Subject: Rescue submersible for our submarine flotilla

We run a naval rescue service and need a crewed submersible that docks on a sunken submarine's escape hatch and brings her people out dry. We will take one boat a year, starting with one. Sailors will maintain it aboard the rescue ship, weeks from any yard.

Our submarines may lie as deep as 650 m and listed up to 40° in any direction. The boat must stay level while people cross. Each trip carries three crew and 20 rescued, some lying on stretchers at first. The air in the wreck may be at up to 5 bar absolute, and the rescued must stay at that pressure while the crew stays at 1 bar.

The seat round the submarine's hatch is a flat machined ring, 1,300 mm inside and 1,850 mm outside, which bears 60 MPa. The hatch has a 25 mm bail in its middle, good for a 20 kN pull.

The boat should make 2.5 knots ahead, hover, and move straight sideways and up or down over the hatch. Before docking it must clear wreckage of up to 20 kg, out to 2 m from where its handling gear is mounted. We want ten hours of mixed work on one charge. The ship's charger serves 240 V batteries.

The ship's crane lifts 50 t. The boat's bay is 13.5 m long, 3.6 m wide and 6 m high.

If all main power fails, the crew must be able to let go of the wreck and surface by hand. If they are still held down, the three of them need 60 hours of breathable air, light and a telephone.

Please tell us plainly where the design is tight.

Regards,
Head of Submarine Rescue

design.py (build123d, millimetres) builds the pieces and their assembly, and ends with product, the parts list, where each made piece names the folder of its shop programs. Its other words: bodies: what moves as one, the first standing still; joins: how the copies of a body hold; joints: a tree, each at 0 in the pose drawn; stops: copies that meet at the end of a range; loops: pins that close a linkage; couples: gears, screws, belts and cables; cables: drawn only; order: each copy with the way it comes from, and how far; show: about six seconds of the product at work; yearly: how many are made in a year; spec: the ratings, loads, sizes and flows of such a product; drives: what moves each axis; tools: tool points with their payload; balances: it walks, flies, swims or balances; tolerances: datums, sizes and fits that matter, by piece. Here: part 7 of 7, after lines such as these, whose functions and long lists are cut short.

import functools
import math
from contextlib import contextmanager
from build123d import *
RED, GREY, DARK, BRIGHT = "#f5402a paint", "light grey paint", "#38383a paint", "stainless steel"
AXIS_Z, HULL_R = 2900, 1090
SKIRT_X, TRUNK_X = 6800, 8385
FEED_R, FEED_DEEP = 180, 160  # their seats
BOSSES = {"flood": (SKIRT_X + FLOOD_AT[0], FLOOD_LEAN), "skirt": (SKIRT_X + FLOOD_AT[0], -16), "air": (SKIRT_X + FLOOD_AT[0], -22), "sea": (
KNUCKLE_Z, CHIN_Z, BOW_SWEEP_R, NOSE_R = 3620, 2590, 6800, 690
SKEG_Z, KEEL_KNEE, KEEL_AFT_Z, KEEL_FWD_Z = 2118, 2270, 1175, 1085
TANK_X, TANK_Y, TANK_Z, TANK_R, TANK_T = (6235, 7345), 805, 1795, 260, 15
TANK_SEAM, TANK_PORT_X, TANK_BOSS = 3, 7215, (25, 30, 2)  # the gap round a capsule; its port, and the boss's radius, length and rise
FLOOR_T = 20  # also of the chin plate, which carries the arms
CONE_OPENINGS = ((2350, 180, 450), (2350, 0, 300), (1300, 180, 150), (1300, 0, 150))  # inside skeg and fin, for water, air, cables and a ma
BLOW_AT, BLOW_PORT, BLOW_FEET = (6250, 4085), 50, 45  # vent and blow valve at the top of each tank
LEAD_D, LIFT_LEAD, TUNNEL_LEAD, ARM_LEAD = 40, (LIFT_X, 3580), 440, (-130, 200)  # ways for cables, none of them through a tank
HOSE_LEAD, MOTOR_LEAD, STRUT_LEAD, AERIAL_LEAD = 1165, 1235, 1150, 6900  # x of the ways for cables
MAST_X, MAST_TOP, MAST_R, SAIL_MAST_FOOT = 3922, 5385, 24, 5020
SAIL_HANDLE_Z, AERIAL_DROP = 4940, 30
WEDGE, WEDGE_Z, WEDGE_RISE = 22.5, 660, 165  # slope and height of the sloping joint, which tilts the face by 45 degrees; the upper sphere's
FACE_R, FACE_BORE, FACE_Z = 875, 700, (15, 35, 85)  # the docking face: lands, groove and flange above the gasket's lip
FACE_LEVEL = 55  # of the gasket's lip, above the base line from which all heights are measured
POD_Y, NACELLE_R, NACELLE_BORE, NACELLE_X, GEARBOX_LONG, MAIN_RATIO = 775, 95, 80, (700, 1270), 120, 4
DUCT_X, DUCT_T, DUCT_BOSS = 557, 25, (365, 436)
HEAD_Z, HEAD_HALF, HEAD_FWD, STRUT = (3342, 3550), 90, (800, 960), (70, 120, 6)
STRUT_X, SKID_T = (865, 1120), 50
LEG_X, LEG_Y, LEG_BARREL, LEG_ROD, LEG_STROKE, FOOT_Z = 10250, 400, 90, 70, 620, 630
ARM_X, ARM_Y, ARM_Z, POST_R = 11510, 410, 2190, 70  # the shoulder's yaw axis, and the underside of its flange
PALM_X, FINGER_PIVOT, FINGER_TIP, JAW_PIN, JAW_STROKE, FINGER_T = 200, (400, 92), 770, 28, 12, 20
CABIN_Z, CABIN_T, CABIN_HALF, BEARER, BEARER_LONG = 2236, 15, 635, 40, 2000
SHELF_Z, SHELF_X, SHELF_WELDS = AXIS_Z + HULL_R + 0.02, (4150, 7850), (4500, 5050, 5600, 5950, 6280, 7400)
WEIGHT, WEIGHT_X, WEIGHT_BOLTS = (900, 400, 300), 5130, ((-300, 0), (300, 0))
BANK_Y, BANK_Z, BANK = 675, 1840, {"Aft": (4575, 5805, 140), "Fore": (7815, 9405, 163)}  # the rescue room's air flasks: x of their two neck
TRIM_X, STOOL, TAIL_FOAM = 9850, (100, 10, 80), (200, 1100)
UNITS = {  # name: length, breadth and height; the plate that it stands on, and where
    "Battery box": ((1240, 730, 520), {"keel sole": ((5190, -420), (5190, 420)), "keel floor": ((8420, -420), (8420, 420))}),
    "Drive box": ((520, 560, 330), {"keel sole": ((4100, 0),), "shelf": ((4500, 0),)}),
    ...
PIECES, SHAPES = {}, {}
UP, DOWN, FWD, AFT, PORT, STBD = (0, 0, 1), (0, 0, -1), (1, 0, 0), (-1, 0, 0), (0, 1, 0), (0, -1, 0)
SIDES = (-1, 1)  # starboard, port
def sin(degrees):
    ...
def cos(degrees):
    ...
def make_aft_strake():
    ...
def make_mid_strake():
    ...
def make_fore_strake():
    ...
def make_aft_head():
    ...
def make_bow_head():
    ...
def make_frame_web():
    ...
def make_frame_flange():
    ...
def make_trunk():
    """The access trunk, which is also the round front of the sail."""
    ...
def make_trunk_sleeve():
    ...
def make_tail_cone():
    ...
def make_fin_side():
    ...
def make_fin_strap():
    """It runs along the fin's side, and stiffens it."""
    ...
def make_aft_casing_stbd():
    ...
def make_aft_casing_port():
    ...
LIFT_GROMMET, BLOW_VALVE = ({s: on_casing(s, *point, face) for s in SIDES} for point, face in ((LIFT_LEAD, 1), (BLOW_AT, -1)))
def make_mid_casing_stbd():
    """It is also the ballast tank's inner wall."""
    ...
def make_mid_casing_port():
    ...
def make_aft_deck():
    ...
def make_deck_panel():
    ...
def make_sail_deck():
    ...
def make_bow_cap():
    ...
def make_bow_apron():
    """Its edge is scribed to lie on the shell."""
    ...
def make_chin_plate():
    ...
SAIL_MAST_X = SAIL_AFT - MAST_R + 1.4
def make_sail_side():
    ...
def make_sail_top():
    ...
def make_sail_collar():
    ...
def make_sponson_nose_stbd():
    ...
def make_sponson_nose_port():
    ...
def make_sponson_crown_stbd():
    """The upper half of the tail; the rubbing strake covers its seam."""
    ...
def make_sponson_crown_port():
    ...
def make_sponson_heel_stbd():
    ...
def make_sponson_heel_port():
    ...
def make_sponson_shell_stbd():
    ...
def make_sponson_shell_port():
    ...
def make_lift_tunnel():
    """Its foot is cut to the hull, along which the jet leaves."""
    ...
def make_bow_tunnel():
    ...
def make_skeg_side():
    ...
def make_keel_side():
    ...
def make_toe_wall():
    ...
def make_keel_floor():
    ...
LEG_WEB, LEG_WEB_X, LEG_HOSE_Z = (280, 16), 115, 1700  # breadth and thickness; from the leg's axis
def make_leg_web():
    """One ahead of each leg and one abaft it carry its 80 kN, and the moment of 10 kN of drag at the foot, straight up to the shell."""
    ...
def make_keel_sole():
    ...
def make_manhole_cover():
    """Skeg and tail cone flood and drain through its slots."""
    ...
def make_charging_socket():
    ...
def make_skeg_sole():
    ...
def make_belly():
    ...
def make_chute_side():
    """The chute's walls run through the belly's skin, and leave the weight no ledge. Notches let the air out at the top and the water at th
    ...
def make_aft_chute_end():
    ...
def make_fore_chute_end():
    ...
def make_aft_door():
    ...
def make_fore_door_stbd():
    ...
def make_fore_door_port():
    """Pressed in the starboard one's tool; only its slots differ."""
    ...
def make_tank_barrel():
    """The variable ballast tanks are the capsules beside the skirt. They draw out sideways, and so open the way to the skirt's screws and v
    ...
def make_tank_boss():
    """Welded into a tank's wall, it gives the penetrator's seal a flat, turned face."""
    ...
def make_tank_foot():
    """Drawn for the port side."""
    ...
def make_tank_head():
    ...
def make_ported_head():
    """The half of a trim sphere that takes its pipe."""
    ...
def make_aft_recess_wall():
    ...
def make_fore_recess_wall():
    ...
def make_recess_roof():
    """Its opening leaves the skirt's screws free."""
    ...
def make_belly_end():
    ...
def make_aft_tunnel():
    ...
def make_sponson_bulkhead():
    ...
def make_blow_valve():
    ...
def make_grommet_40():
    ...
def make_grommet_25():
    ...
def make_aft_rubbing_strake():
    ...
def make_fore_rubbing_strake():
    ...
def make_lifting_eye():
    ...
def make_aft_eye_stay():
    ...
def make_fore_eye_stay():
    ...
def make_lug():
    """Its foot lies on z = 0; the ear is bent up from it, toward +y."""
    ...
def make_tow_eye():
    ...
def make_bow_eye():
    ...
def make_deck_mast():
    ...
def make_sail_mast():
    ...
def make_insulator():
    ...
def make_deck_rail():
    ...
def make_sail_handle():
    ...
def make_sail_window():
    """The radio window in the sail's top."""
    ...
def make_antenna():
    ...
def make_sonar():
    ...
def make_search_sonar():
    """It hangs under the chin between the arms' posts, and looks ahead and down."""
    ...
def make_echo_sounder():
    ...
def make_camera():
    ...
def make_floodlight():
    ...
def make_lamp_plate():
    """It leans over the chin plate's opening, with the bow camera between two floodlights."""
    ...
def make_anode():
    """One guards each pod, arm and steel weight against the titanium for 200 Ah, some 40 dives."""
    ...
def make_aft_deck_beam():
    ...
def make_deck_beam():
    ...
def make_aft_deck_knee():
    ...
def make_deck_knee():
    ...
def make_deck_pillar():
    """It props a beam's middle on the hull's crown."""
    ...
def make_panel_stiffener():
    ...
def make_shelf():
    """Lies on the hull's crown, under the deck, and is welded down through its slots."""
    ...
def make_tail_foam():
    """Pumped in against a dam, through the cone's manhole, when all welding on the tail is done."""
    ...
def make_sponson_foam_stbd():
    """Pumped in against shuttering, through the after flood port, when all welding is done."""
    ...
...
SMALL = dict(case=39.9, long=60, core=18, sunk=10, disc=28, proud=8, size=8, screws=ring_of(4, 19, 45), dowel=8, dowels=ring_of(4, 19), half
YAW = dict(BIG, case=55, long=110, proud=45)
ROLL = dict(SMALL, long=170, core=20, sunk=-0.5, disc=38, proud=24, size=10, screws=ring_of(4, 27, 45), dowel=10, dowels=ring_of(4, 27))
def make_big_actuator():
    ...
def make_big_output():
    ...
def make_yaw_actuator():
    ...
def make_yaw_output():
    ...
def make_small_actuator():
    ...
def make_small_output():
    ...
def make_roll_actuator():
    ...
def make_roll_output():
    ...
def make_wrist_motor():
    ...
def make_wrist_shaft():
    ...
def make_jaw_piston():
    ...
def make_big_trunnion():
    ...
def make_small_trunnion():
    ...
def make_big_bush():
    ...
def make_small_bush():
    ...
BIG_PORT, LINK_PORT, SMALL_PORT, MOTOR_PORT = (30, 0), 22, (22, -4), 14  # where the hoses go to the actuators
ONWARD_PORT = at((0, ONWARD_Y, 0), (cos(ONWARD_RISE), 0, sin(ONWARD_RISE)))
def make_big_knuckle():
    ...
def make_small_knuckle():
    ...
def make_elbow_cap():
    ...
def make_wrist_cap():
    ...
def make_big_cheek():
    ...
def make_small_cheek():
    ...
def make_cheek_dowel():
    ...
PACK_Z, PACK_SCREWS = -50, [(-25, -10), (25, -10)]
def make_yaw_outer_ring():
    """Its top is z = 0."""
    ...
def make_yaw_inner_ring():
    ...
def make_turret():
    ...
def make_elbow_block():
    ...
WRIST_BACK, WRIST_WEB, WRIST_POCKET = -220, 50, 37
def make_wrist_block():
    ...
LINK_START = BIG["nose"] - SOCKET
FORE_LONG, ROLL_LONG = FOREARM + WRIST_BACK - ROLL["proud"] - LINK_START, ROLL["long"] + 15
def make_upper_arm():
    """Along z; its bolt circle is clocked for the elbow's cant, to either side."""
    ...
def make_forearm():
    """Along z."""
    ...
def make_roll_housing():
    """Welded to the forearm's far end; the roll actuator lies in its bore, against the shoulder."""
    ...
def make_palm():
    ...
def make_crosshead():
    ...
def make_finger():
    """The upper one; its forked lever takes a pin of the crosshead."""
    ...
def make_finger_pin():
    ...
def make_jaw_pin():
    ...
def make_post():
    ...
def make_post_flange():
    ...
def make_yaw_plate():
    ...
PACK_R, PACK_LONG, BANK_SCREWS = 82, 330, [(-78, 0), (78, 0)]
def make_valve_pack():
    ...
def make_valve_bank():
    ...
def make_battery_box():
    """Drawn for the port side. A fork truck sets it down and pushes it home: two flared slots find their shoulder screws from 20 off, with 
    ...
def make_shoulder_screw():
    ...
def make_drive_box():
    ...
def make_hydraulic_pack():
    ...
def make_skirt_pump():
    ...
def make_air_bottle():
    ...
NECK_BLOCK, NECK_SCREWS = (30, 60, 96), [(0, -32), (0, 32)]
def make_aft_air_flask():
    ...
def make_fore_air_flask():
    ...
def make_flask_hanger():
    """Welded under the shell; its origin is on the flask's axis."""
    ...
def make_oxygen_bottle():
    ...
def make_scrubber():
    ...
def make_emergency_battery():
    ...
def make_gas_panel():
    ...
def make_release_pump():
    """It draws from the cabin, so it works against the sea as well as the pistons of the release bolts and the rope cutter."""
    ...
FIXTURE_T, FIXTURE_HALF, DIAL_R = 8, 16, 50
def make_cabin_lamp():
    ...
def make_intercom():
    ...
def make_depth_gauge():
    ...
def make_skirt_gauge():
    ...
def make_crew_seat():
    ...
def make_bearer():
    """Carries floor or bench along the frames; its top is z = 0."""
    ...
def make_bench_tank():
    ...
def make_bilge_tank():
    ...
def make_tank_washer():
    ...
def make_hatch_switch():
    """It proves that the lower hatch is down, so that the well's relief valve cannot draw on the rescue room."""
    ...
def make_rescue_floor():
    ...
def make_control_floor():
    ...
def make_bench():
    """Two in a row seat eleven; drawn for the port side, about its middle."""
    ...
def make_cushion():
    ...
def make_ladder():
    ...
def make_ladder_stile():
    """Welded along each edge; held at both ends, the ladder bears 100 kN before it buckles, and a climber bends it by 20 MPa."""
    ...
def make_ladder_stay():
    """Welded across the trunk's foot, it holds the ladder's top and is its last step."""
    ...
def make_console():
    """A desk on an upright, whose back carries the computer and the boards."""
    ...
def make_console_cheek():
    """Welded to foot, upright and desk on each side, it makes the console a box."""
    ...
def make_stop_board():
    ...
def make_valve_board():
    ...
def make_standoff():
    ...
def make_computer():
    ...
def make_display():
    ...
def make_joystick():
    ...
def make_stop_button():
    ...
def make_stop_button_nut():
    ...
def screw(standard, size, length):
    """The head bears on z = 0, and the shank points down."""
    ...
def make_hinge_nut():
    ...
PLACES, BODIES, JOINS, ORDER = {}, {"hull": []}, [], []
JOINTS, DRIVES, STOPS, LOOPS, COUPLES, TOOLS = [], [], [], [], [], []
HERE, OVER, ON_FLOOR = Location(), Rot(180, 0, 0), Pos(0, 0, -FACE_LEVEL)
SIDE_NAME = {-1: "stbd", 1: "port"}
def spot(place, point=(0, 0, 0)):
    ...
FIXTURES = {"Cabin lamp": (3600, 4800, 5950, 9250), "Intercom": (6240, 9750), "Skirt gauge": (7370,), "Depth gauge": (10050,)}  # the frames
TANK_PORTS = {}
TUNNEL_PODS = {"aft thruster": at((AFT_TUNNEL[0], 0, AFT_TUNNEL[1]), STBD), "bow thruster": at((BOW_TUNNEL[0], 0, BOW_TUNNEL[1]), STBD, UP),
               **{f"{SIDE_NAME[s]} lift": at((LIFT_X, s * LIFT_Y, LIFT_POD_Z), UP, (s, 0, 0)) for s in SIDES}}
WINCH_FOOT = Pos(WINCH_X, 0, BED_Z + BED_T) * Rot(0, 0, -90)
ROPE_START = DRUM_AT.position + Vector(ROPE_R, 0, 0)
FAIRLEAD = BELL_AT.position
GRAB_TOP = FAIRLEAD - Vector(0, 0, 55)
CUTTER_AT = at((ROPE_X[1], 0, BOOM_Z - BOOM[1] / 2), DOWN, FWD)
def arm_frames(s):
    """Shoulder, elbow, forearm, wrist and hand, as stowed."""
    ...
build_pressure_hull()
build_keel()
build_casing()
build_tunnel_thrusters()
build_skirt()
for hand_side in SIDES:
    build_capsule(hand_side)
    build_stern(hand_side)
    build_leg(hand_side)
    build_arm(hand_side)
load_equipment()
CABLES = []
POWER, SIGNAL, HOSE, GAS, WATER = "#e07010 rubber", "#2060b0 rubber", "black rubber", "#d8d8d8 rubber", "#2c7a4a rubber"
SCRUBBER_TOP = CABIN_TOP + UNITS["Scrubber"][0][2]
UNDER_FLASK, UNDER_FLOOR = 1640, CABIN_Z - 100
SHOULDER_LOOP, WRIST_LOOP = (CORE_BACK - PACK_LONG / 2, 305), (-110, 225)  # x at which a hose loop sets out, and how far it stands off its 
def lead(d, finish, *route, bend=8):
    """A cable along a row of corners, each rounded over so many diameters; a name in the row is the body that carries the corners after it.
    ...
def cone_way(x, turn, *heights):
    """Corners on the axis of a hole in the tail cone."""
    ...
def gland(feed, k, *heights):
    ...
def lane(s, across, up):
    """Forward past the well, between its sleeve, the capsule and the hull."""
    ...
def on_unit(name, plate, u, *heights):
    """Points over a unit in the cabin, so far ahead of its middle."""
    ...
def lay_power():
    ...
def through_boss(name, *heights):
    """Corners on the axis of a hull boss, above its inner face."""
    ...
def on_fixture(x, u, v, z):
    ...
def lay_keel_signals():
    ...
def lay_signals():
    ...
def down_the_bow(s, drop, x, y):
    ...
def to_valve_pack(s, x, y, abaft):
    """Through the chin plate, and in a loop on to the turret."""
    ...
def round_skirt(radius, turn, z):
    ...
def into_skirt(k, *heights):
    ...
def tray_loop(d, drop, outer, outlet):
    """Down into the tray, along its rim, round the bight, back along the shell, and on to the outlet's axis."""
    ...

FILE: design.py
def lay_pipes():
    """Sea water to and from the pump's five ways."""
    from_pump = lambda u, v: [(9240 + u, 590 + v, KEEL_FWD_Z + 340), (9240 + u, 590 + v, UNDER_FLASK)]
    dip_pipe = lambda tank, out: [spot(TANK_PORTS[tank], (0, 0, z)) for z in (TANK_R + out, 0)]
    stop, check = round_skirt(*DRAIN_DROP, ADAPTER_FOOT - VALVE_LONG), round_skirt(*DRAIN_DROP, ADAPTER_Z[1] + VALVE_LONG)
    lead(DRAIN_D, WATER, *from_pump(-100, -70), (7900, check[1], 1665), (*check[:2], 1715), check)
    lead(DRAIN_D, WATER, stop, *tray_loop(DRAIN_D, DRAIN_DROP, 790, 755), round_skirt(755, TRAY_HOLE[1], 900), round_skirt(640, TRAY_HOLE[1], 600), round_skirt(640, TRAY_HOLE[1], FACE_LEVEL + FACE_Z[1]))
    skirt_dial, depth_dial = ([on_fixture(FIXTURES[name][0], 0, out, DIAL_R + 5) for out in (130, DIAL_R)] for name in ("Skirt gauge", "Depth gauge"))
    x = BOSSES["skirt"][0]
    lead(6, WATER, *into_skirt(3, ADAPTER_Z[1] + 30, 1600), *through_boss("skirt", -200, 170), (x, -560, 2330), (x, -850, 2900), (x, -600, 3520), *skirt_dial)
    lead(6, WATER, *through_boss("sea", 110, 400), (8580, -650, 2450), (8580, -850, 2900), (8700, -600, 3520), (9950, -450, 3650), *depth_dial)
    lead(10, WATER, *from_pump(100, -70), (9560, 250, 1770), *dip_pipe("fore", 95), (TRIM_X, 0, TANK_PORTS["fore"].position.Z - TANK_R + TANK_T))
    lead(10, WATER, *from_pump(-100, 0), (9000, 400, UNDER_FLASK), (8000, 420, 1800), *lane(1, 0, 1)[::-1], (4600, 0, 1770), (2300, 0, 1740), *cone_way(CONE_OPENINGS[2][0], 180, 130, -110),
         *dip_pipe("aft", 130), (TANK_PORTS["aft"].position.X, 0, AXIS_Z - TANK_R + TANK_T))
    for s in SIDES:
        lead(10, WATER, *from_pump(100 if s < 0 else -100, 70), (7800, s * 560, UNDER_FLASK), (7600, s * 640, 1490), (TANK_PORT_X, s * 660, 1472), *[spot(TANK_PORTS[s], (0, 0, z)) for z in (61, 30)])


def lay_gas():
    """Air to the sponsons and to each room's panel, oxygen by the panels to the scrubbers."""
    air, oxygen = (SHELF_Z + FLOOR_T + UNITS[name][0][2] / 2 + 10 for name in ("Air bottle", "Oxygen bottle"))
    rescue, control = (lambda u, plate=plate: on_unit("Gas panel", plate, u, 620, 0) for plate in ("rescue floor", "control floor"))
    overhead = (8900, -400, 3660)
    for s in SIDES:
        lead(10, GAS, (7760, s * 420, air), (7850, s * 420, air), (7850, s * 660, 4120), (BLOW_AT[0] + 150, s * 745, 4065), spot(BLOW_VALVE[s], (36, 0, 90)))
        lead(6, GAS, (6345, s * 425, oxygen), (6345, s * 175, oxygen))
        lead(6, GAS, *[Vector(p) + (0, 3.5 * s, 0) for p in (*control(-60)[::-1], overhead, *gland(1, 5, -370, 140))], (9300, s * 640, 4150), (BLOW_AT[0] + 150, s * 780, 4075), spot(BLOW_VALVE[s], (36, 0, 55)))
    neck = lambda x, s, z: [(x, s * BANK_Y, BANK_Z - NECK_BLOCK[2] / 2), (x, s * BANK_Y, z)]
    aft, fwd = BANK["Aft"][1], BANK["Fore"][0]
    for x in (aft, fwd):
        lead(10, GAS, *neck(x, 1, 1730), *neck(x, -1, 1730)[::-1])
    lead(10, GAS, *neck(aft + 10, -1, 1750), (5900, -560, 1760), *lane(-1, 1, 2), (7720, -600, 1750), *neck(fwd - 10, -1, 1750)[::-1])
    lead(10, GAS, *neck(fwd, -1, 1710), *through_boss("air", -220, 170), (BOSSES["air"][0], -450, 2500), *on_unit("Gas panel", "rescue floor", 210, 150), *on_unit("Gas panel", "rescue floor", 85, 150, 0))
    lead(10, GAS, (7745, 395, air), (7745, 120, air), *gland(0, 2, 160, -320), *rescue(60))  # a reserve, kept shut at the hull
    lead(10, GAS, *gland(0, 4, 60, -320), *rescue(20))  # the rescue room's exhaust and relief, for decompression on deck
    lead(10, GAS, (7745, -445, air), (7745, -520, air), (9200, -520, 4230), *gland(1, 4, 180, -370), overhead, *control(-20))
    lead(6, GAS, (6360, -150, oxygen), (6600, -150, 4200), *gland(0, 3, 160, -320), *rescue(-20))
    lead(6, GAS, (6360, 150, oxygen), (6500, 150, oxygen), (6750, FEED_R + 20, oxygen), (7830, FEED_R + 20, oxygen), (8000, 540, oxygen), (9200, 540, 4200), *gland(1, 2, 160, -370), overhead, *control(20))
    lead(6, GAS, *rescue(-60)[::-1], (6000, -140, 3670), (3050, -40, 3660), (3050, -40, SCRUBBER_TOP))
    lead(6, GAS, *control(60)[::-1], (8900, -200, 3760), *on_unit("Scrubber", "control floor", 0, 830, 0))


def lay_hoses():
    wedge = lambda x, y, z: spot(WEDGE_AT, (x, y, z))
    from_pack = lambda u: [(9240 + u, -200, KEEL_FWD_Z + 340), (9240 + u, -200, 1700)]
    lead(14, HOSE, *from_pack(-30), lane(-1, 1, 1)[1], (6300, *lane(-1, 1, 1)[0][1:]), (SKIRT_X + SWIVEL_PINION, 0, 1775), (SKIRT_X + SWIVEL_PINION, 0, ADAPTER_Z[1] + 250))
    lead(14, HOSE, *from_pack(30), (7850, -520, 1660), (7500, SKIRT_GLANDS[0][1], 1600), *into_skirt(0, 1600), *tray_loop(14, HOSE_DROP, 752, 720), round_skirt(720, TRAY_HOLE[1], 940), wedge(56, WEDGE_PINION, 190))
    lead(10, HOSE, "swivel", wedge(-56, WEDGE_PINION, 170), wedge(-300, WEDGE_PINION + 60, 170), spot(WINCH_FOOT, (320, 0, WINCH_Z)), spot(WINCH_FOOT, (180, 0, WINCH_Z)))
    (aft_bolt, fore_bolt), level = (WEIGHT_X + x for x, _ in WEIGHT_BOLTS), KEEL_AFT_Z + 20
    lead(6, HOSE, (fore_bolt + 20, 0, level), (fore_bolt + 90, 0, level), (fore_bolt + 90, 0, 1750), *lane(1, 1, 3), (9200, 0, 1650), *gland(2, 3, 160, -270), (9405, 0, CABIN_Z - 70), (9405, 0, 2760), (9000, -560, 2760), *on_unit("Release pump", "control floor", 0, 90, 0))
    lead(6, HOSE, (fore_bolt - 20, 0, level), (aft_bolt + 20, 0, level))
    lead(6, HOSE, *on_unit("Release pump", "control floor", -50, 0, 90), (BOSSES["cutter"][0], -250, 2760), *through_boss("cutter", 400, -200), (7900, -380, 1720), *into_skirt(2, 1720),
         *tray_loop(6, CUTTER_DROP, 735, 695), round_skirt(695, TRAY_HOLE[1], 980), (6900, -520, 800), (ROPE_X[1], -420, 400), *[spot(CUTTER_AT, (0, y, CUTTER_LONG - 15)) for y in (100, 20)])
    for s in SIDES:
        side, chin = SIDE_NAME[s], (ARM_X + ARM_LEAD[0], s * (ARM_Y + ARM_LEAD[1]))
        lead(22, HOSE, (9365, -200 + 40 * s, 1290), (9460, -200 + 40 * s, 1290), (9460, s * LEG_Y, LEG_HOSE_Z), (LEG_X - LEG_BARREL, s * LEG_Y, LEG_HOSE_Z))
        lead(8, HOSE, (4925, 220 + 20 * s, 4250), (4800, 220 + 20 * s, 4352), (3900, s * 150, 4352), (3600, s * 150, 4150), (2400, s * 40, 4100), *[(x, s * 20, z) for x, _, z in cone_way(CONE_OPENINGS[3][0], 0, 150, -150)],
             *cone_way(HOSE_LEAD, -90 * s, -80, 12), (HOSE_LEAD, s * 660, AXIS_Z), (HOSE_LEAD + 8, s * POD_Y, AXIS_Z), (STRUT_LEAD + 15, s * POD_Y, AXIS_Z + 60), (STRUT_LEAD - 10, s * POD_Y, AXIS_Z + 120),
             (STRUT_X[0], s * POD_Y, HEAD_Z[0] - 30), (STRUT_X[0], s * POD_Y, HEAD_Z[0] + 70), (DUCT_X + STEER_R, s * POD_Y, HEAD_Z[0] + 70))
        lead(12, HOSE, (5175, 220 + 30 * s, 4250), (5330, 220 + 30 * s, 4250), (5500, s * 720, 4330), (9000, s * 720, 4200), *down_the_bow(s, 30, chin[0] - 9, chin[1]), *to_valve_pack(s, chin[0] - 9, chin[1], 110))
        lead(12, HOSE, (ARM_X, s * ARM_Y, ARM_Z + YAW["long"]), (ARM_X, s * ARM_Y, CHIN_Z + 110), (chin[0] + 3, chin[1] - s * 10, CHIN_Z + 110), *to_valve_pack(s, chin[0] + 3, chin[1] - s * 10, 25))
        shoulder, elbow, forearm, wrist, hand = arm_frames(s)
        on = lambda place, *points: [spot(place, p) for p in points]
        port = lambda way, out: (*BIG_PORT, way * (out or math.sqrt(BIG["case"] ** 2 - BIG_PORT[0] ** 2)))
        x, out = SHOULDER_LOOP
        lead(22, HOSE, f"{side} yaw", *on(shoulder, (x, 0, PACK_Z - PACK_R), (x, 0, -out)), f"{side} shoulder", *on(shoulder, port(-1, out), port(-1, 0)))
        lead(20, HOSE, f"{side} shoulder", *on(shoulder * ONWARD_PORT, (0, 0, BIG["case"]), (0, 0, BIG["round"] + 70)), *on(elbow, (-190, 0, 135), (10, 0, 135)), f"{side} elbow", *on(forearm, (-150, 0, 20), (-130, 0, 155), port(1, 155), port(1, 0)), bend=3.5)
        lead(17, HOSE, f"{side} elbow", *on(forearm, (BIG["case"], LINK_PORT, 0), (LINK_START + FORE_LONG - ROLL["long"], LINK_PORT, 0)))
        x, out = WRIST_LOOP
        lead(15, HOSE, f"{side} forearm roll", *on(wrist, (WRIST_BACK, 0, 0), (x, 0, 0), (x, 0, out)), f"{side} wrist bend",
             *on(hand, (*SMALL_PORT, out), (*SMALL_PORT, math.sqrt(SMALL["case"] ** 2 - SMALL_PORT[0] ** 2))), bend=4.5)
        lead(12, HOSE, f"{side} wrist bend", *on(hand, (SMALL["case"], MOTOR_PORT, 0), (SMALL["nose"] - SMALL["long"], MOTOR_PORT, 0)))


def lay_rope():
    """From the drum, under the boom's two sheaves, through the cutter between them, and over the head sheave."""
    first, second = (Vector(x, 0, BOOM_Z) for x in BOOM_BOLTS[::2])
    span = HEAD_SHEAVE - second
    rise = math.degrees(math.atan2(span.Z, span.X) + math.asin(2 * SHEAVE_R / span.length))
    rim = lambda centre, sense, *turns: [("swivel", centre + Vector(cos(turn), 0, sin(turn)) * SHEAVE_R, (-sense * sin(turn), 0, sense * cos(turn))) for turn in turns]
    marks = [("swivel", ROPE_START, DOWN), *rim(first, 1, 180, 225, 270), *rim(second, 1, 270, 310, 270 + rise), *rim(HEAD_SHEAVE, -1, 90 + rise, 120, 70, WEDGE), ("swivel", FAIRLEAD, DOWN), ("grab", GRAB_TOP, DOWN)]
    CABLES.append({"d": ROPE_D, "finish": BRIGHT, "through": [[body, spot(ON_FLOOR * Pos(Vector(point))), [round(v, 4) for v in way]] for body, point, way in marks]})


lay_power()
lay_signals()
lay_keel_signals()
lay_pipes()
lay_gas()
lay_hoses()
lay_rope()
aerial = MAST_TOP - AERIAL_DROP
lead(8, "#404040 rubber", (MAST_X + MAST_R + 180, 0, aerial), (4900, 0, aerial - 45), (5630, 0, aerial - 45), (SAIL_MAST_X - MAST_R - 180, 0, aerial))


if __name__ == "__main__":
    assembly = Compound(children=[
        *[place * make_mid_strake() for place in PLACES["Mid strake"]],  # Mid strake
        *[place * make_hull_boss() for place in PLACES["Hull boss"]],  # Hull boss
        *[place * make_frame_web() for place in PLACES["Frame web"]],  # Frame web
        *[place * make_frame_flange() for place in PLACES["Frame flange"]],  # Frame flange
        *[place * make_hull_valve() for place in PLACES["Hull valve"]],  # Hull valve
        *[place * make_long_hull_valve() for place in PLACES["Long hull valve"]],  # Long hull valve
        *[place * make_penetrator() for place in PLACES["Penetrator"]],  # Penetrator
        *[place * make_well_sleeve() for place in PLACES["Well sleeve"]],  # Well sleeve
        *[place * make_well() for place in PLACES["Well"]],  # Well
        *[place * make_rung() for place in PLACES["Rung"]],  # Rung
        *[place * make_aft_strake() for place in PLACES["Aft strake"]],  # Aft strake
        *[place * make_bearer() for place in PLACES["Bearer"]],  # Bearer
        *[place * make_rescue_floor() for place in PLACES["Rescue floor"]],  # Rescue floor
        *[place * make_bilge_tank() for place in PLACES["Bilge tank"]],  # Bilge tank
        *[place * make_tank_washer() for place in PLACES["Tank washer"]],  # Tank washer
        *[place * screw("ISO7380", 8, 30) for place in PLACES["Button screw M8x30"]],  # Button screw M8x30
        *[place * make_bench_tank() for place in PLACES["Bench tank"]],  # Bench tank
        *[place * make_bench() for place in PLACES["Bench"]],  # Bench
        *[place * make_cushion() for place in PLACES["Cushion"]],  # Cushion
        *[place * screw("ISO7380", 8, 12) for place in PLACES["Button screw M8x12"]],  # Button screw M8x12
        *[place * screw("ISO7380", 8, 20) for place in PLACES["Button screw M8x20"]],  # Button screw M8x20
        *[place * make_gas_panel() for place in PLACES["Gas panel"]],  # Gas panel
        *[place * screw("ISO4762", 12, 25) for place in PLACES["Cap screw M12x25"]],  # Cap screw M12x25
        *[place * make_scrubber() for place in PLACES["Scrubber"]],  # Scrubber
        *[place * make_coaming() for place in PLACES["Coaming"]],  # Coaming
        *[place * make_hinge_lug() for place in PLACES["Hinge lug"]],  # Hinge lug
        *[place * make_hatch_seal() for place in PLACES["Hatch seal"]],  # Hatch seal
        *[place * make_hatch_lid() for place in PLACES["Hatch lid"]],  # Hatch lid
        *[place * make_spindle_boss() for place in PLACES["Spindle boss"]],  # Spindle boss
        *[place * make_hinge_arm() for place in PLACES["Hinge arm"]],  # Hinge arm
        *[place * make_equalising_valve() for place in PLACES["Equalising valve"]],  # Equalising valve
        *[place * make_balance_case() for place in PLACES["Balance case"]],  # Balance case
        *[place * make_balance_shaft() for place in PLACES["Balance shaft"]],  # Balance shaft

        *[place * make_hanging_balance_case() for place in PLACES["Hanging balance case"]],  # Hanging balance case
        *[place * make_hanging_balance_shaft() for place in PLACES["Hanging balance shaft"]],  # Hanging balance shaft
        *[place * make_door_brake_case() for place in PLACES["Door brake case"]],  # Door brake case
        *[place * make_door_brake_shaft() for place in PLACES["Door brake shaft"]],  # Door brake shaft
        *[place * screw("ISO4762", 12, 30) for place in PLACES["Red cap screw M12x30"]],  # Red cap screw M12x30
        *[place * make_thrust_washer() for place in PLACES["Thrust washer"]],  # Thrust washer
        *[place * make_spindle() for place in PLACES["Spindle"]],  # Spindle
        *[place * make_tommy_bar() for place in PLACES["Tommy bar"]],  # Tommy bar
        *[place * make_spindle_seal() for place in PLACES["Spindle seal"]],  # Spindle seal
        *[place * screw("ISO4762", 20, 220) for place in PLACES["Red cap screw M20x220"]],  # Red cap screw M20x220
        *[place * make_hinge_nut() for place in PLACES["Hinge nut"]],  # Hinge nut
        *[place * screw("ISO4762", 10, 25) for place in PLACES["Red cap screw M10x25"]],  # Red cap screw M10x25
        *[place * make_hatch_wheel() for place in PLACES["Hatch wheel"]],  # Hatch wheel
        *[place * make_wheel_stop() for place in PLACES["Wheel stop"]],  # Wheel stop
        *[place * make_dog_roller() for place in PLACES["Dog roller"]],  # Dog roller
        *[place * screw("ISO4762", 8, 45) for place in PLACES["Cap screw M8x45"]],  # Cap screw M8x45
        *[place * make_hatch_switch() for place in PLACES["Hatch switch"]],  # Hatch switch
        *[place * make_flood_spindle() for place in PLACES["Flood spindle"]],  # Flood spindle
        *[place * make_cabin_lamp() for place in PLACES["Cabin lamp"]],  # Cabin lamp
        *[place * make_intercom() for place in PLACES["Intercom"]],  # Intercom
        *[place * make_skirt_gauge() for place in PLACES["Skirt gauge"]],  # Skirt gauge
        *[place * screw("ISO4762", 6, 20) for place in PLACES["Cap screw M6x20"]],  # Cap screw M6x20
        *[place * make_bulkhead() for place in PLACES["Bulkhead"]],  # Bulkhead
        *[place * make_fore_strake() for place in PLACES["Fore strake"]],  # Fore strake
        *[place * make_trunk_sleeve() for place in PLACES["Trunk sleeve"]],  # Trunk sleeve
        *[place * make_control_floor() for place in PLACES["Control floor"]],  # Control floor
        *[place * make_console() for place in PLACES["Console"]],  # Console
        *[place * make_console_cheek() for place in PLACES["Console cheek"]],  # Console cheek
        *[place * make_grommet_40() for place in PLACES["Grommet 40"]],  # Grommet 40
        *[place * make_computer() for place in PLACES["Computer"]],  # Computer
        *[place * screw("ISO4762", 5, 10) for place in PLACES["Cap screw M5x10"]],  # Cap screw M5x10
        *[place * make_standoff() for place in PLACES["Standoff"]],  # Standoff
        *[place * make_stop_board() for place in PLACES["Stop board"]],  # Stop board
        *[place * screw("ISO4762", 3, 6) for place in PLACES["Cap screw M3x6"]],  # Cap screw M3x6
        *[place * make_valve_board() for place in PLACES["Valve board"]],  # Valve board
        *[place * make_display() for place in PLACES["Display"]],  # Display
        *[place * make_joystick() for place in PLACES["Joystick"]],  # Joystick
        *[place * make_stop_button() for place in PLACES["Stop button"]],  # Stop button
        *[place * make_stop_button_nut() for place in PLACES["Stop button nut"]],  # Stop button nut
        *[place * screw("ISO4762", 8, 16) for place in PLACES["Cap screw M8x16"]],  # Cap screw M8x16
        *[place * make_emergency_battery() for place in PLACES["Emergency battery"]],  # Emergency battery
        *[place * make_release_pump() for place in PLACES["Release pump"]],  # Release pump
        *[place * make_crew_seat() for place in PLACES["Crew seat"]],  # Crew seat
        *[place * make_ladder() for place in PLACES["Ladder"]],  # Ladder
        *[place * make_ladder_stile() for place in PLACES["Ladder stile"]],  # Ladder stile
        *[place * screw("ISO4762", 8, 20) for place in PLACES["Cap screw M8x20"]],  # Cap screw M8x20
        *[place * make_depth_gauge() for place in PLACES["Depth gauge"]],  # Depth gauge
        *[place * make_aft_head() for place in PLACES["Aft head"]],  # Aft head
        *[place * make_bow_head() for place in PLACES["Bow head"]],  # Bow head
        *[place * make_trunk() for place in PLACES["Trunk"]],  # Trunk
        *[place * make_ladder_stay() for place in PLACES["Ladder stay"]],  # Ladder stay
        *[place * make_port_seat() for place in PLACES["Port seat"]],  # Port seat
        *[place * make_port_window() for place in PLACES["Port window"]],  # Port window
        *[place * make_port_seal() for place in PLACES["Port seal"]],  # Port seal
        *[place * make_port_ring() for place in PLACES["Port ring"]],  # Port ring
        *[place * make_penetrator_seat() for place in PLACES["Penetrator seat"]],  # Penetrator seat
        *[place * make_penetrator_plate() for place in PLACES["Penetrator plate"]],  # Penetrator plate
        *[place * make_penetrator_seal() for place in PLACES["Penetrator seal"]],  # Penetrator seal
        *[place * screw("ISO4762", 12, 50) for place in PLACES["Cap screw M12x50"]],  # Cap screw M12x50
        *[place * make_tank_stool() for place in PLACES["Tank stool"]],  # Tank stool
        *[place * make_tank_head() for place in PLACES["Tank head"]],  # Tank head
        *[place * make_ported_head() for place in PLACES["Ported head"]],  # Ported head
        *[place * make_tank_boss() for place in PLACES["Tank boss"]],  # Tank boss
        *[place * make_tail_cone() for place in PLACES["Tail cone"]],  # Tail cone
        *[place * make_skeg_side() for place in PLACES["Skeg side"]],  # Skeg side
        *[place * make_aft_tunnel() for place in PLACES["Aft tunnel"]],  # Aft tunnel
        *[place * make_grommet_25() for place in PLACES["Grommet 25"]],  # Grommet 25
        *[place * make_flask_hanger() for place in PLACES["Flask hanger"]],  # Flask hanger
        *[place * make_keel_side() for place in PLACES["Keel side"]],  # Keel side
        *[place * make_recess_roof() for place in PLACES["Recess roof"]],  # Recess roof
        *[place * make_aft_recess_wall() for place in PLACES["Aft recess wall"]],  # Aft recess wall
        *[place * make_fore_recess_wall() for place in PLACES["Fore recess wall"]],  # Fore recess wall
        *[place * make_leg_web() for place in PLACES["Leg web"]],  # Leg web
        *[place * make_keel_floor() for place in PLACES["Keel floor"]],  # Keel floor
        *[place * make_trim_ballast() for place in PLACES["Trim ballast"]],  # Trim ballast
        *[place * make_anode() for place in PLACES["Anode"]],  # Anode
        *[place * screw("ISO4762", 20, 50) for place in PLACES["Red cap screw M20x50"]],  # Red cap screw M20x50
        *[place * make_toe_wall() for place in PLACES["Toe wall"]],  # Toe wall
        *[place * make_keel_sole() for place in PLACES["Keel sole"]],  # Keel sole
        *[place * make_skeg_sole() for place in PLACES["Skeg sole"]],  # Skeg sole
        *[place * make_chute_side() for place in PLACES["Chute side"]],  # Chute side
        *[place * make_aft_chute_end() for place in PLACES["Aft chute end"]],  # Aft chute end
        *[place * make_fore_chute_end() for place in PLACES["Fore chute end"]],  # Fore chute end
        *[place * make_belly() for place in PLACES["Belly"]],  # Belly
        *[place * make_belly_end() for place in PLACES["Belly end"]],  # Belly end
        *[place * make_shelf() for place in PLACES["Shelf"]],  # Shelf
        *[place * make_deck_pillar() for place in PLACES["Deck pillar"]],  # Deck pillar
        *[place * make_aft_eye_stay() for place in PLACES["Aft eye stay"]],  # Aft eye stay
        *[place * make_fore_eye_stay() for place in PLACES["Fore eye stay"]],  # Fore eye stay
        *[place * make_aft_casing_stbd() for place in PLACES["Aft casing stbd"]],  # Aft casing stbd
        *[place * make_mid_casing_stbd() for place in PLACES["Mid casing stbd"]],  # Mid casing stbd
        *[place * make_fin_side() for place in PLACES["Fin side"]],  # Fin side
        *[place * make_fin_strap() for place in PLACES["Fin strap"]],  # Fin strap
        *[place * make_aft_deck_beam() for place in PLACES["Aft deck beam"]],  # Aft deck beam
        *[place * make_deck_beam() for place in PLACES["Deck beam"]],  # Deck beam
        *[place * make_aft_deck_knee() for place in PLACES["Aft deck knee"]],  # Aft deck knee
        *[place * make_deck_knee() for place in PLACES["Deck knee"]],  # Deck knee
        *[place * make_aft_casing_port() for place in PLACES["Aft casing port"]],  # Aft casing port
        *[place * make_mid_casing_port() for place in PLACES["Mid casing port"]],  # Mid casing port
        *[place * make_aft_deck() for place in PLACES["Aft deck"]],  # Aft deck
        *[place * make_sail_deck() for place in PLACES["Sail deck"]],  # Sail deck
        *[place * make_sail_collar() for place in PLACES["Sail collar"]],  # Sail collar
        *[place * make_sail_side() for place in PLACES["Sail side"]],  # Sail side
        *[place * make_sail_top() for place in PLACES["Sail top"]],  # Sail top
        *[place * make_bow_apron() for place in PLACES["Bow apron"]],  # Bow apron
        *[place * make_chin_plate() for place in PLACES["Chin plate"]],  # Chin plate
        *[place * make_lamp_plate() for place in PLACES["Lamp plate"]],  # Lamp plate
        *[place * make_bow_cap() for place in PLACES["Bow cap"]],  # Bow cap
        *[place * make_bow_tunnel() for place in PLACES["Bow tunnel"]],  # Bow tunnel
        *[place * make_sponson_bulkhead() for place in PLACES["Sponson bulkhead"]],  # Sponson bulkhead
        *[place * make_sponson_shell_stbd() for place in PLACES["Sponson shell stbd"]],  # Sponson shell stbd
        *[place * make_sponson_heel_stbd() for place in PLACES["Sponson heel stbd"]],  # Sponson heel stbd
        *[place * make_sponson_crown_stbd() for place in PLACES["Sponson crown stbd"]],  # Sponson crown stbd
        *[place * make_sponson_nose_stbd() for place in PLACES["Sponson nose stbd"]],  # Sponson nose stbd
        *[place * make_lift_tunnel() for place in PLACES["Lift tunnel"]],  # Lift tunnel
        *[place * make_aft_rubbing_strake() for place in PLACES["Aft rubbing strake"]],  # Aft rubbing strake
        *[place * make_fore_rubbing_strake() for place in PLACES["Fore rubbing strake"]],  # Fore rubbing strake
        *[place * make_deck_rail() for place in PLACES["Deck rail"]],  # Deck rail
        *[place * make_lug() for place in PLACES["Lug"]],  # Lug
        *[place * make_tow_eye() for place in PLACES["Tow eye"]],  # Tow eye
        *[place * make_bow_eye() for place in PLACES["Bow eye"]],  # Bow eye
        *[place * make_post() for place in PLACES["Post"]],  # Post
        *[place * make_post_flange() for place in PLACES["Post flange"]],  # Post flange
        *[place * make_sponson_shell_port() for place in PLACES["Sponson shell port"]],  # Sponson shell port
        *[place * make_sponson_heel_port() for place in PLACES["Sponson heel port"]],  # Sponson heel port
        *[place * make_sponson_crown_port() for place in PLACES["Sponson crown port"]],  # Sponson crown port
        *[place * make_sponson_nose_port() for place in PLACES["Sponson nose port"]],  # Sponson nose port
        *[place * make_lifting_eye() for place in PLACES["Lifting eye"]],  # Lifting eye
        *[place * make_deck_mast() for place in PLACES["Deck mast"]],  # Deck mast
        *[place * make_insulator() for place in PLACES["Insulator"]],  # Insulator
        *[place * make_sail_mast() for place in PLACES["Sail mast"]],  # Sail mast
        *[place * make_sail_handle() for place in PLACES["Sail handle"]],  # Sail handle
        *[place * make_sail_window() for place in PLACES["Sail window"]],  # Sail window
        *[place * make_antenna() for place in PLACES["Antenna"]],  # Antenna
        *[place * make_sonar() for place in PLACES["Sonar"]],  # Sonar
        *[place * screw("ISO7380", 6, 16) for place in PLACES["Dark button screw M6x16"]],  # Dark button screw M6x16
        *[place * make_pod_spider() for place in PLACES["Pod spider"]],  # Pod spider
        *[place * make_pod_housing() for place in PLACES["Pod housing"]],  # Pod housing
        *[place * make_stator() for place in PLACES["Stator"]],  # Stator
        *[place * make_rotor() for place in PLACES["Rotor"]],  # Rotor
        *[place * make_pod_shaft() for place in PLACES["Pod shaft"]],  # Pod shaft
        *[place * make_rear_inner_ring() for place in PLACES["Rear inner ring"]],  # Rear inner ring
        *[place * make_rear_outer_ring() for place in PLACES["Rear outer ring"]],  # Rear outer ring
        *[place * make_resolver_rotor() for place in PLACES["Resolver rotor"]],  # Resolver rotor
        *[place * make_resolver_stator() for place in PLACES["Resolver stator"]],  # Resolver stator
        *[place * make_pod_rear_cap() for place in PLACES["Pod rear cap"]],  # Pod rear cap
        *[place * make_wave_spring() for place in PLACES["Wave spring"]],  # Wave spring
        *[place * make_pod_seal() for place in PLACES["Pod seal"]],  # Pod seal
        *[place * make_pod_gland() for place in PLACES["Pod gland"]],  # Pod gland
        *[place * screw("ISO10642", 5, 35) for place in PLACES["Sunk screw M5x35"]],  # Sunk screw M5x35
        *[place * make_pod_front_cap() for place in PLACES["Pod front cap"]],  # Pod front cap
        *[place * make_thrust_outer_ring() for place in PLACES["Thrust outer ring"]],  # Thrust outer ring
        *[place * make_thrust_inner_ring() for place in PLACES["Thrust inner ring"]],  # Thrust inner ring
        *[place * make_bore_circlip() for place in PLACES["Bore circlip"]],  # Bore circlip
        *[place * make_shaft_circlip() for place in PLACES["Shaft circlip"]],  # Shaft circlip
        *[place * make_shaft_seal() for place in PLACES["Shaft seal"]],  # Shaft seal
        *[place * make_oil_plug() for place in PLACES["Oil plug"]],  # Oil plug
        *[place * make_key() for place in PLACES["Key"]],  # Key
        *[place * screw("ISO10642", 8, 35) for place in PLACES["Sunk screw M8x35"]],  # Sunk screw M8x35
        *[place * make_tunnel_propeller() for place in PLACES["Tunnel propeller"]],  # Tunnel propeller
        *[place * make_hub_washer() for place in PLACES["Hub washer"]],  # Hub washer
        *[place * screw("ISO4762", 10, 25) for place in PLACES["Cap screw M10x25"]],  # Cap screw M10x25
        *[place * make_bow_spider() for place in PLACES["Bow spider"]],  # Bow spider
        *[place * make_bow_propeller() for place in PLACES["Bow propeller"]],  # Bow propeller
        *[place * make_skirt_adapter() for place in PLACES["Skirt adapter"]],  # Skirt adapter
        *[place * make_adapter_rib() for place in PLACES["Adapter rib"]],  # Adapter rib
        *[place * make_well_collar() for place in PLACES["Well collar"]],  # Well collar
        *[place * make_motor_seal() for place in PLACES["Motor seal"]],  # Motor seal
        *[place * make_slew_motor() for place in PLACES["Slew motor"]],  # Slew motor
        *[place * make_slew_shaft() for place in PLACES["Slew shaft"]],  # Slew shaft
        *[place * make_drive_dowel_8() for place in PLACES["Drive dowel 8"]],  # Drive dowel 8
        *[place * screw("ISO4762", 12, 35) for place in PLACES["Cap screw M12x35"]],  # Cap screw M12x35
        *[place * make_pinion() for place in PLACES["Pinion"]],  # Pinion
        *[place * screw("ISO4762", 8, 40) for place in PLACES["Cap screw M8x40"]],  # Cap screw M8x40
        *[place * make_drain_check_valve() for place in PLACES["Drain check valve"]],  # Drain check valve
        *[place * make_drain_stop_valve() for place in PLACES["Drain stop valve"]],  # Drain stop valve
        *[place * make_flood_valve() for place in PLACES["Flood valve"]],  # Flood valve
        *[place * make_camera() for place in PLACES["Camera"]],  # Camera
        *[place * make_well_relief_valve() for place in PLACES["Well relief valve"]],  # Well relief valve
        *[place * make_docking_flange() for place in PLACES["Docking flange"]],  # Docking flange
        *[place * make_outer_land() for place in PLACES["Outer land"]],  # Outer land
        *[place * make_inner_land() for place in PLACES["Inner land"]],  # Inner land
        *[place * make_lower_wedge_stbd() for place in PLACES["Lower wedge stbd"]],  # Lower wedge stbd
        *[place * make_lower_wedge_port() for place in PLACES["Lower wedge port"]],  # Lower wedge port
        *[place * make_wedge_seat() for place in PLACES["Wedge seat"]],  # Wedge seat
        *[place * make_face_gasket() for place in PLACES["Face gasket"]],  # Face gasket
        *[place * make_gasket_clamp() for place in PLACES["Gasket clamp"]],  # Gasket clamp
        *[place * screw("ISO10642", 8, 30) for place in PLACES["Sunk screw M8x30"]],  # Sunk screw M8x30
        *[place * make_wedge_lower_seal() for place in PLACES["Wedge lower seal"]],  # Wedge lower seal
        *[place * make_wedge_inner_ring() for place in PLACES["Wedge inner ring"]],  # Wedge inner ring
        *[place * make_wedge_outer_ring() for place in PLACES["Wedge outer ring"]],  # Wedge outer ring
        *[place * screw("ISO4762", 12, 60) for place in PLACES["Cap screw M12x60"]],  # Cap screw M12x60
        *[place * make_wedge_upper_seal() for place in PLACES["Wedge upper seal"]],  # Wedge upper seal
        *[place * make_wedge_flange() for place in PLACES["Wedge flange"]],  # Wedge flange
        *[place * make_upper_wedge_stbd() for place in PLACES["Upper wedge stbd"]],  # Upper wedge stbd
        *[place * make_hose_tray() for place in PLACES["Hose tray"]],  # Hose tray
        *[place * make_tray_rim() for place in PLACES["Tray rim"]],  # Tray rim
        *[place * make_upper_wedge_port() for place in PLACES["Upper wedge port"]],  # Upper wedge port
        *[place * make_edge_ring() for place in PLACES["Edge ring"]],  # Edge ring
        *[place * make_swivel_seat() for place in PLACES["Swivel seat"]],  # Swivel seat
        *[place * make_motor_pad() for place in PLACES["Motor pad"]],  # Motor pad
        *[place * make_boom_bracket() for place in PLACES["Boom bracket"]],  # Boom bracket
        *[place * make_winch_bed() for place in PLACES["Winch bed"]],  # Winch bed
        *[place * make_winch_frame() for place in PLACES["Winch frame"]],  # Winch frame
        *[place * make_winch_drum() for place in PLACES["Winch drum"]],  # Winch drum
        *[place * screw("ISO4762", 12, 30) for place in PLACES["Cap screw M12x30"]],  # Cap screw M12x30
        *[place * make_rope_boom() for place in PLACES["Rope boom"]],  # Rope boom
        *[place * make_boom_cheek() for place in PLACES["Boom cheek"]],  # Boom cheek
        *[place * make_rope_bell() for place in PLACES["Rope bell"]],  # Rope bell
        *[place * make_sheave() for place in PLACES["Sheave"]],  # Sheave
        *[place * screw("ISO4762", 20, 110) for place in PLACES["Cap screw M20x110"]],  # Cap screw M20x110
        *[place * make_head_sheave() for place in PLACES["Head sheave"]],  # Head sheave
        *[place * make_rope_cutter() for place in PLACES["Rope cutter"]],  # Rope cutter
        *[place * screw("ISO4762", 20, 130) for place in PLACES["Cap screw M20x130"]],  # Cap screw M20x130
        *[place * screw("ISO4762", 12, 40) for place in PLACES["Red cap screw M12x40"]],  # Red cap screw M12x40
        *[place * make_swivel_lower_seal() for place in PLACES["Swivel lower seal"]],  # Swivel lower seal
        *[place * make_swivel_inner_ring() for place in PLACES["Swivel inner ring"]],  # Swivel inner ring
        *[place * make_swivel_outer_ring() for place in PLACES["Swivel outer ring"]],  # Swivel outer ring
        *[place * make_swivel_upper_seal() for place in PLACES["Swivel upper seal"]],  # Swivel upper seal
        *[place * screw("ISO4762", 12, 65) for place in PLACES["Red cap screw M12x65"]],  # Red cap screw M12x65
        *[place * make_grab() for place in PLACES["Grab"]],  # Grab
        *[place * make_tank_barrel() for place in PLACES["Tank barrel"]],  # Tank barrel
        *[place * make_tank_foot() for place in PLACES["Tank foot"]],  # Tank foot
        *[place * make_nacelle() for place in PLACES["Nacelle"]],  # Nacelle
        *[place * make_nacelle_nose() for place in PLACES["Nacelle nose"]],  # Nacelle nose
        *[place * make_plane_skin_twin() for place in PLACES["Plane skin twin"]],  # Plane skin twin
        *[place * make_plane_skin() for place in PLACES["Plane skin"]],  # Plane skin
        *[place * make_strut() for place in PLACES["Strut"]],  # Strut
        *[place * make_skid() for place in PLACES["Skid"]],  # Skid
        *[place * make_head_base() for place in PLACES["Head base"]],  # Head base
        *[place * make_head_wall() for place in PLACES["Head wall"]],  # Head wall
        *[place * make_head_top() for place in PLACES["Head top"]],  # Head top
        *[place * make_steering_case() for place in PLACES["Steering case"]],  # Steering case
        *[place * make_steering_shaft() for place in PLACES["Steering shaft"]],  # Steering shaft
        *[place * screw("ISO10642", 10, 40) for place in PLACES["Sunk screw M10x40"]],  # Sunk screw M10x40
        *[place * make_head_cover() for place in PLACES["Head cover"]],  # Head cover
        *[place * screw("ISO7380", 6, 10) for place in PLACES["Red button screw M6x10"]],  # Red button screw M6x10
        *[place * make_big_bush() for place in PLACES["Big bush"]],  # Big bush
        *[place * make_big_trunnion() for place in PLACES["Big trunnion"]],  # Big trunnion
        *[place * make_duct_half() for place in PLACES["Duct half"]],  # Duct half
        *[place * make_duct_boss() for place in PLACES["Duct boss"]],  # Duct boss
        *[place * make_duct_dowel() for place in PLACES["Duct dowel"]],  # Duct dowel
        *[place * screw("ISO4762", 12, 90) for place in PLACES["Cap screw M12x90"]],  # Cap screw M12x90
        *[place * make_gearbox_case() for place in PLACES["Gearbox case"]],  # Gearbox case
        *[place * make_gearbox_seal() for place in PLACES["Gearbox seal"]],  # Gearbox seal
        *[place * make_gearbox_sun() for place in PLACES["Gearbox sun"]],  # Gearbox sun
        *[place * make_gearbox_output() for place in PLACES["Gearbox output"]],  # Gearbox output
        *[place * screw("ISO4762", 8, 100) for place in PLACES["Cap screw M8x100"]],  # Cap screw M8x100
        *[place * screw("ISO4762", 8, 35) for place in PLACES["Cap screw M8x35"]],  # Cap screw M8x35
        *[place * make_main_propeller() for place in PLACES["Main propeller"]],  # Main propeller
        *[place * make_leg_barrel() for place in PLACES["Leg barrel"]],  # Leg barrel
        *[place * make_leg_rod() for place in PLACES["Leg rod"]],  # Leg rod
        *[place * make_foot() for place in PLACES["Foot"]],  # Foot
        *[place * screw("ISO4762", 20, 50) for place in PLACES["Cap screw M20x50"]],  # Cap screw M20x50
        *[place * make_yaw_plate() for place in PLACES["Yaw plate"]],  # Yaw plate
        *[place * make_yaw_actuator() for place in PLACES["Yaw actuator"]],  # Yaw actuator
        *[place * make_yaw_output() for place in PLACES["Yaw output"]],  # Yaw output
        *[place * make_drive_dowel_10() for place in PLACES["Drive dowel 10"]],  # Drive dowel 10
        *[place * make_turret() for place in PLACES["Turret"]],  # Turret
        *[place * make_yaw_inner_ring() for place in PLACES["Yaw inner ring"]],  # Yaw inner ring

        *[place * make_yaw_outer_ring() for place in PLACES["Yaw outer ring"]],  # Yaw outer ring
        *[place * screw("ISO4762", 10, 35) for place in PLACES["Cap screw M10x35"]],  # Cap screw M10x35
        *[place * screw("ISO4762", 12, 60) for place in PLACES["Dark cap screw M12x60"]],  # Dark cap screw M12x60
        *[place * make_valve_pack() for place in PLACES["Valve pack"]],  # Valve pack
        *[place * make_valve_bank() for place in PLACES["Valve bank"]],  # Valve bank
        *[place * screw("ISO4762", 5, 12) for place in PLACES["Cap screw M5x12"]],  # Cap screw M5x12
        *[place * screw("ISO4762", 12, 140) for place in PLACES["Dark cap screw M12x140"]],  # Dark cap screw M12x140
        *[place * make_big_cheek() for place in PLACES["Big cheek"]],  # Big cheek
        *[place * screw("ISO4762", 16, 90) for place in PLACES["Dark cap screw M16x90"]],  # Dark cap screw M16x90
        *[place * make_cheek_dowel() for place in PLACES["Cheek dowel"]],  # Cheek dowel
        *[place * make_big_knuckle() for place in PLACES["Big knuckle"]],  # Big knuckle
        *[place * make_big_actuator() for place in PLACES["Big actuator"]],  # Big actuator
        *[place * make_big_output() for place in PLACES["Big output"]],  # Big output
        *[place * screw("ISO4762", 8, 40) for place in PLACES["Dark cap screw M8x40"]],  # Dark cap screw M8x40
        *[place * make_upper_arm() for place in PLACES["Upper arm"]],  # Upper arm
        *[place * screw("ISO4762", 12, 130) for place in PLACES["Dark cap screw M12x130"]],  # Dark cap screw M12x130
        *[place * make_elbow_block() for place in PLACES["Elbow block"]],  # Elbow block
        *[place * screw("ISO4762", 12, 65) for place in PLACES["Dark cap screw M12x65"]],  # Dark cap screw M12x65
        *[place * make_forearm() for place in PLACES["Forearm"]],  # Forearm
        *[place * make_roll_housing() for place in PLACES["Roll housing"]],  # Roll housing
        *[place * make_roll_actuator() for place in PLACES["Roll actuator"]],  # Roll actuator
        *[place * make_roll_output() for place in PLACES["Roll output"]],  # Roll output
        *[place * screw("ISO7380", 10, 25) for place in PLACES["Dark button screw M10x25"]],  # Dark button screw M10x25
        *[place * make_wrist_block() for place in PLACES["Wrist block"]],  # Wrist block
        *[place * screw("ISO4762", 10, 65) for place in PLACES["Dark cap screw M10x65"]],  # Dark cap screw M10x65
        *[place * make_small_cheek() for place in PLACES["Small cheek"]],  # Small cheek
        *[place * screw("ISO4762", 10, 50) for place in PLACES["Dark cap screw M10x50"]],  # Dark cap screw M10x50
        *[place * make_small_knuckle() for place in PLACES["Small knuckle"]],  # Small knuckle
        *[place * make_small_actuator() for place in PLACES["Small actuator"]],  # Small actuator
        *[place * make_small_output() for place in PLACES["Small output"]],  # Small output
        *[place * make_small_bush() for place in PLACES["Small bush"]],  # Small bush
        *[place * make_small_trunnion() for place in PLACES["Small trunnion"]],  # Small trunnion
        *[place * make_wrist_motor() for place in PLACES["Wrist motor"]],  # Wrist motor
        *[place * make_wrist_shaft() for place in PLACES["Wrist shaft"]],  # Wrist shaft
        *[place * make_jaw_piston() for place in PLACES["Jaw piston"]],  # Jaw piston
        *[place * make_palm() for place in PLACES["Palm"]],  # Palm
        *[place * screw("ISO4762", 8, 90) for place in PLACES["Dark cap screw M8x90"]],  # Dark cap screw M8x90
        *[place * make_crosshead() for place in PLACES["Crosshead"]],  # Crosshead
        *[place * screw("ISO4762", 12, 45) for place in PLACES["Cap screw M12x45"]],  # Cap screw M12x45
        *[place * make_jaw_pin() for place in PLACES["Jaw pin"]],  # Jaw pin
        *[place * make_finger() for place in PLACES["Finger"]],  # Finger
        *[place * make_finger_pin() for place in PLACES["Finger pin"]],  # Finger pin
        *[place * screw("ISO4762", 8, 25) for place in PLACES["Dark cap screw M8x25"]],  # Dark cap screw M8x25
        *[place * make_wrist_cap() for place in PLACES["Wrist cap"]],  # Wrist cap
        *[place * screw("ISO4762", 12, 35) for place in PLACES["Dark cap screw M12x35"]],  # Dark cap screw M12x35
        *[place * make_elbow_cap() for place in PLACES["Elbow cap"]],  # Elbow cap
        *[place * make_tail_foam() for place in PLACES["Tail foam"]],  # Tail foam
        *[place * make_sponson_foam_stbd() for place in PLACES["Sponson foam stbd"]],  # Sponson foam stbd
        *[place * make_sponson_foam_port() for place in PLACES["Sponson foam port"]],  # Sponson foam port
        *[place * make_drive_box() for place in PLACES["Drive box"]],  # Drive box
        *[place * make_charging_socket() for place in PLACES["Charging socket"]],  # Charging socket
        *[place * screw("ISO4762", 6, 20) for place in PLACES["Red cap screw M6x20"]],  # Red cap screw M6x20
        *[place * make_manhole_cover() for place in PLACES["Manhole cover"]],  # Manhole cover
        *[place * screw("ISO7380", 8, 20) for place in PLACES["Red button screw M8x20"]],  # Red button screw M8x20
        *[place * make_drop_weight() for place in PLACES["Drop weight"]],  # Drop weight
        *[place * make_release_bolt() for place in PLACES["Release bolt"]],  # Release bolt
        *[place * make_hydraulic_pack() for place in PLACES["Hydraulic pack"]],  # Hydraulic pack
        *[place * make_skirt_pump() for place in PLACES["Skirt pump"]],  # Skirt pump
        *[place * make_shoulder_screw() for place in PLACES["Shoulder screw"]],  # Shoulder screw
        *[place * make_battery_box() for place in PLACES["Battery box"]],  # Battery box
        *[place * make_aft_air_flask() for place in PLACES["Aft air flask"]],  # Aft air flask
        *[place * screw("ISO4762", 12, 80) for place in PLACES["Cap screw M12x80"]],  # Cap screw M12x80
        *[place * make_fore_air_flask() for place in PLACES["Fore air flask"]],  # Fore air flask
        *[place * make_echo_sounder() for place in PLACES["Echo sounder"]],  # Echo sounder
        *[place * make_search_sonar() for place in PLACES["Search sonar"]],  # Search sonar
        *[place * make_blow_valve() for place in PLACES["Blow valve"]],  # Blow valve
        *[place * screw("ISO4762", 6, 16) for place in PLACES["Cap screw M6x16"]],  # Cap screw M6x16
        *[place * make_air_bottle() for place in PLACES["Air bottle"]],  # Air bottle
        *[place * make_oxygen_bottle() for place in PLACES["Oxygen bottle"]],  # Oxygen bottle
        *[place * make_floodlight() for place in PLACES["Floodlight"]],  # Floodlight
        *[place * make_aft_door() for place in PLACES["Aft door"]],  # Aft door
        *[place * screw("ISO7380", 6, 12) for place in PLACES["Red button screw M6x12"]],  # Red button screw M6x12
        *[place * make_fore_door_stbd() for place in PLACES["Fore door stbd"]],  # Fore door stbd
        *[place * make_fore_door_port() for place in PLACES["Fore door port"]],  # Fore door port
        *[place * make_deck_panel() for place in PLACES["Deck panel"]],  # Deck panel
        *[place * make_panel_stiffener() for place in PLACES["Panel stiffener"]],  # Panel stiffener
        *[place * screw("ISO7380", 10, 20) for place in PLACES["Red button screw M10x20"]],  # Red button screw M10x20
    ])

ARMS_AT_WORK = {f"{SIDE_NAME[s]} {name}": angle for s in SIDES for name, angle in
                (("yaw", s * 25), ("shoulder", 25), ("elbow", -110), ("forearm roll", s * 60), ("wrist bend", -50), ("wrist roll", 90), ("jaw", JAW_STROKE))}
PROPELLERS = [f"{SIDE_NAME[s]} propeller" for s in SIDES]

product = {
    "name": "Rescue submersible",
    "yearly": 1,
    "balances": True,

    "pieces": PIECES,
    "bodies": BODIES,
    "joins": JOINS,
    "joints": JOINTS,
    "drives": DRIVES,
    "stops": STOPS,
    "loops": LOOPS,
    "couples": COUPLES,
    "tools": TOOLS,
    "tolerances": {"together": [["Upper arm", "Elbow block"]]},
    # Orange: power; blue: signals; grey: gas; green: sea water. Outside the hull each cable lies in an oil-filled hose from its box's compensator.
    # 240 V, 250 A: four 60 V 400 Ah boxes in series, each fused, to the keel's drive box and on through the tail to the deck's.
    #   Keel box: contactor, inverters of 90 A for the two main motors (75 A at most) and the aft tunnel (30 A), and fused outlets for the keel pack and the skirt pump (32 A each).
    #   Deck box: contactor, inverters for the bow tunnel and the two lift tunnels (30 A each), and a fused outlet for the deck pack (32 A).
    #   Each motor cable carries its resolver's pairs. The shore socket charges through the keel box at 100 A; its interlock holds the contactors open.
    # 24 V, 80 A: the drive boxes' converters; they feed the cameras, the floodlights, the fore and search sonars, the echo sounder and the emergency battery's charger.
    # 24 V, 200 Ah: the emergency battery; it feeds the computers, displays, boards, scrubber fans, cabin lamps, depth transmitter, hatch switch and its lamp, aft sonar, radio and antenna,
    #   the two intercom stations (their line is a pair in the scrubbers' cables),
    #   and through the computers' switched outputs the two blow valves and the two release bolts, each by a cable of its own.
    # Control: one cable from the stop board to each drive box carries its contactor's coil, the inverters' bus, the cameras' video and the sonars' data.
    #   The keel box's goes through the keel's penetrator plate, as do those from the computers to the starters and valve blocks of the keel pack and the pump.
    # 210 bar: the keel pack feeds the skirt's motors with their brakes and encoders, the winch and the legs; the deck pack feeds the ducts and the arms.
    #   A leg takes 72 l/min at 40 bar, 4.8 kW, for its 75 kN at 60 mm/s; the two go out one after the other, or together at half that speed.
    #   Each valve board drives one arm's bank; the computer reads that arm's potentiometers through the same two cables.
    # Stop: the port button and board feed the starboard ones, and all lie in series with the coils of both contactors, behind which all motors, packs and the pump lie.
    #   Life support, blow valves and releases stay live.
    # Without any power: the control room's gas panel blows the sponsons' tanks, the hand pump parts the release bolts or cuts the haul-down rope,
    #   a hand wheel floods the skirt, and dials show the depth and the skirt's pressure.
    # Gas: each pipe has a stop valve at the hull. Each room's panel doses its oxygen; the rescue room's also raises, lowers and limits its pressure, from the four flasks in the keel.
    #   The lower hatch holds that pressure, and the well under it is relieved to the sea. The hatch switch has a cable to an input of the port computer:
    #   until it reads shut, the computers sound an alarm and take no order to rise, by thrusters, pump or blow valves; the hand blow and the releases stay free.
    #   From that computer's terminals the switch's line runs on, in the computer's own supply cable, to the emergency battery and the lamp on the release pump.
    #   The lamp is lit while the hatch is shut, with the computers on or off.
    # Water: the pump empties the skirt (2.3 l/s as the seal takes, 0.9 against 720 m) through a stop valve and a non-return valve, and shifts water between the sea, the two capsules and the two trim spheres.
    #   The skirt's gauge pipe leaves it through a 1 mm restrictor.
    "cables": CABLES,
    "order": ORDER,
    "show": [
        {"move": {**dict.fromkeys(PROPELLERS, 720), "stbd duct": 25, "port duct": 25}, "seconds": 1.2},
        {"move": {**dict.fromkeys(TUNNEL_PODS, 720), "stbd duct": 0, "port duct": 0, "stbd leg": 500, "port leg": 500}, "seconds": 1},
        {"move": ARMS_AT_WORK, "seconds": 1.5},
        {"move": {"stbd jaw": 0, "port jaw": 0, "wedge": 120, "swivel": -60}, "seconds": 1.5},
        {"move": {"winch": 60, "docking wheel": 60, "lower wheel": 60, "top wheel": 60}, "seconds": 0.4},
        {"move": {"docking hatch": 90, "lower hatch": 95, "top hatch": 95}, "seconds": 0.9},
    ],
    # Dived, it displaces 42.4 t: 40.2 t as drawn, 0.4 t of crew, stores and trim water, and 1.8 t of water that it gives up for the 22 rescued or for a load.
    # It hangs level, and its weight acts 390 below its buoyancy.
    "spec": {"size": [12000, 3200, 5400], "grams": 39000000, "volts": 240, "ip": 68, "run_hours": 10},
}
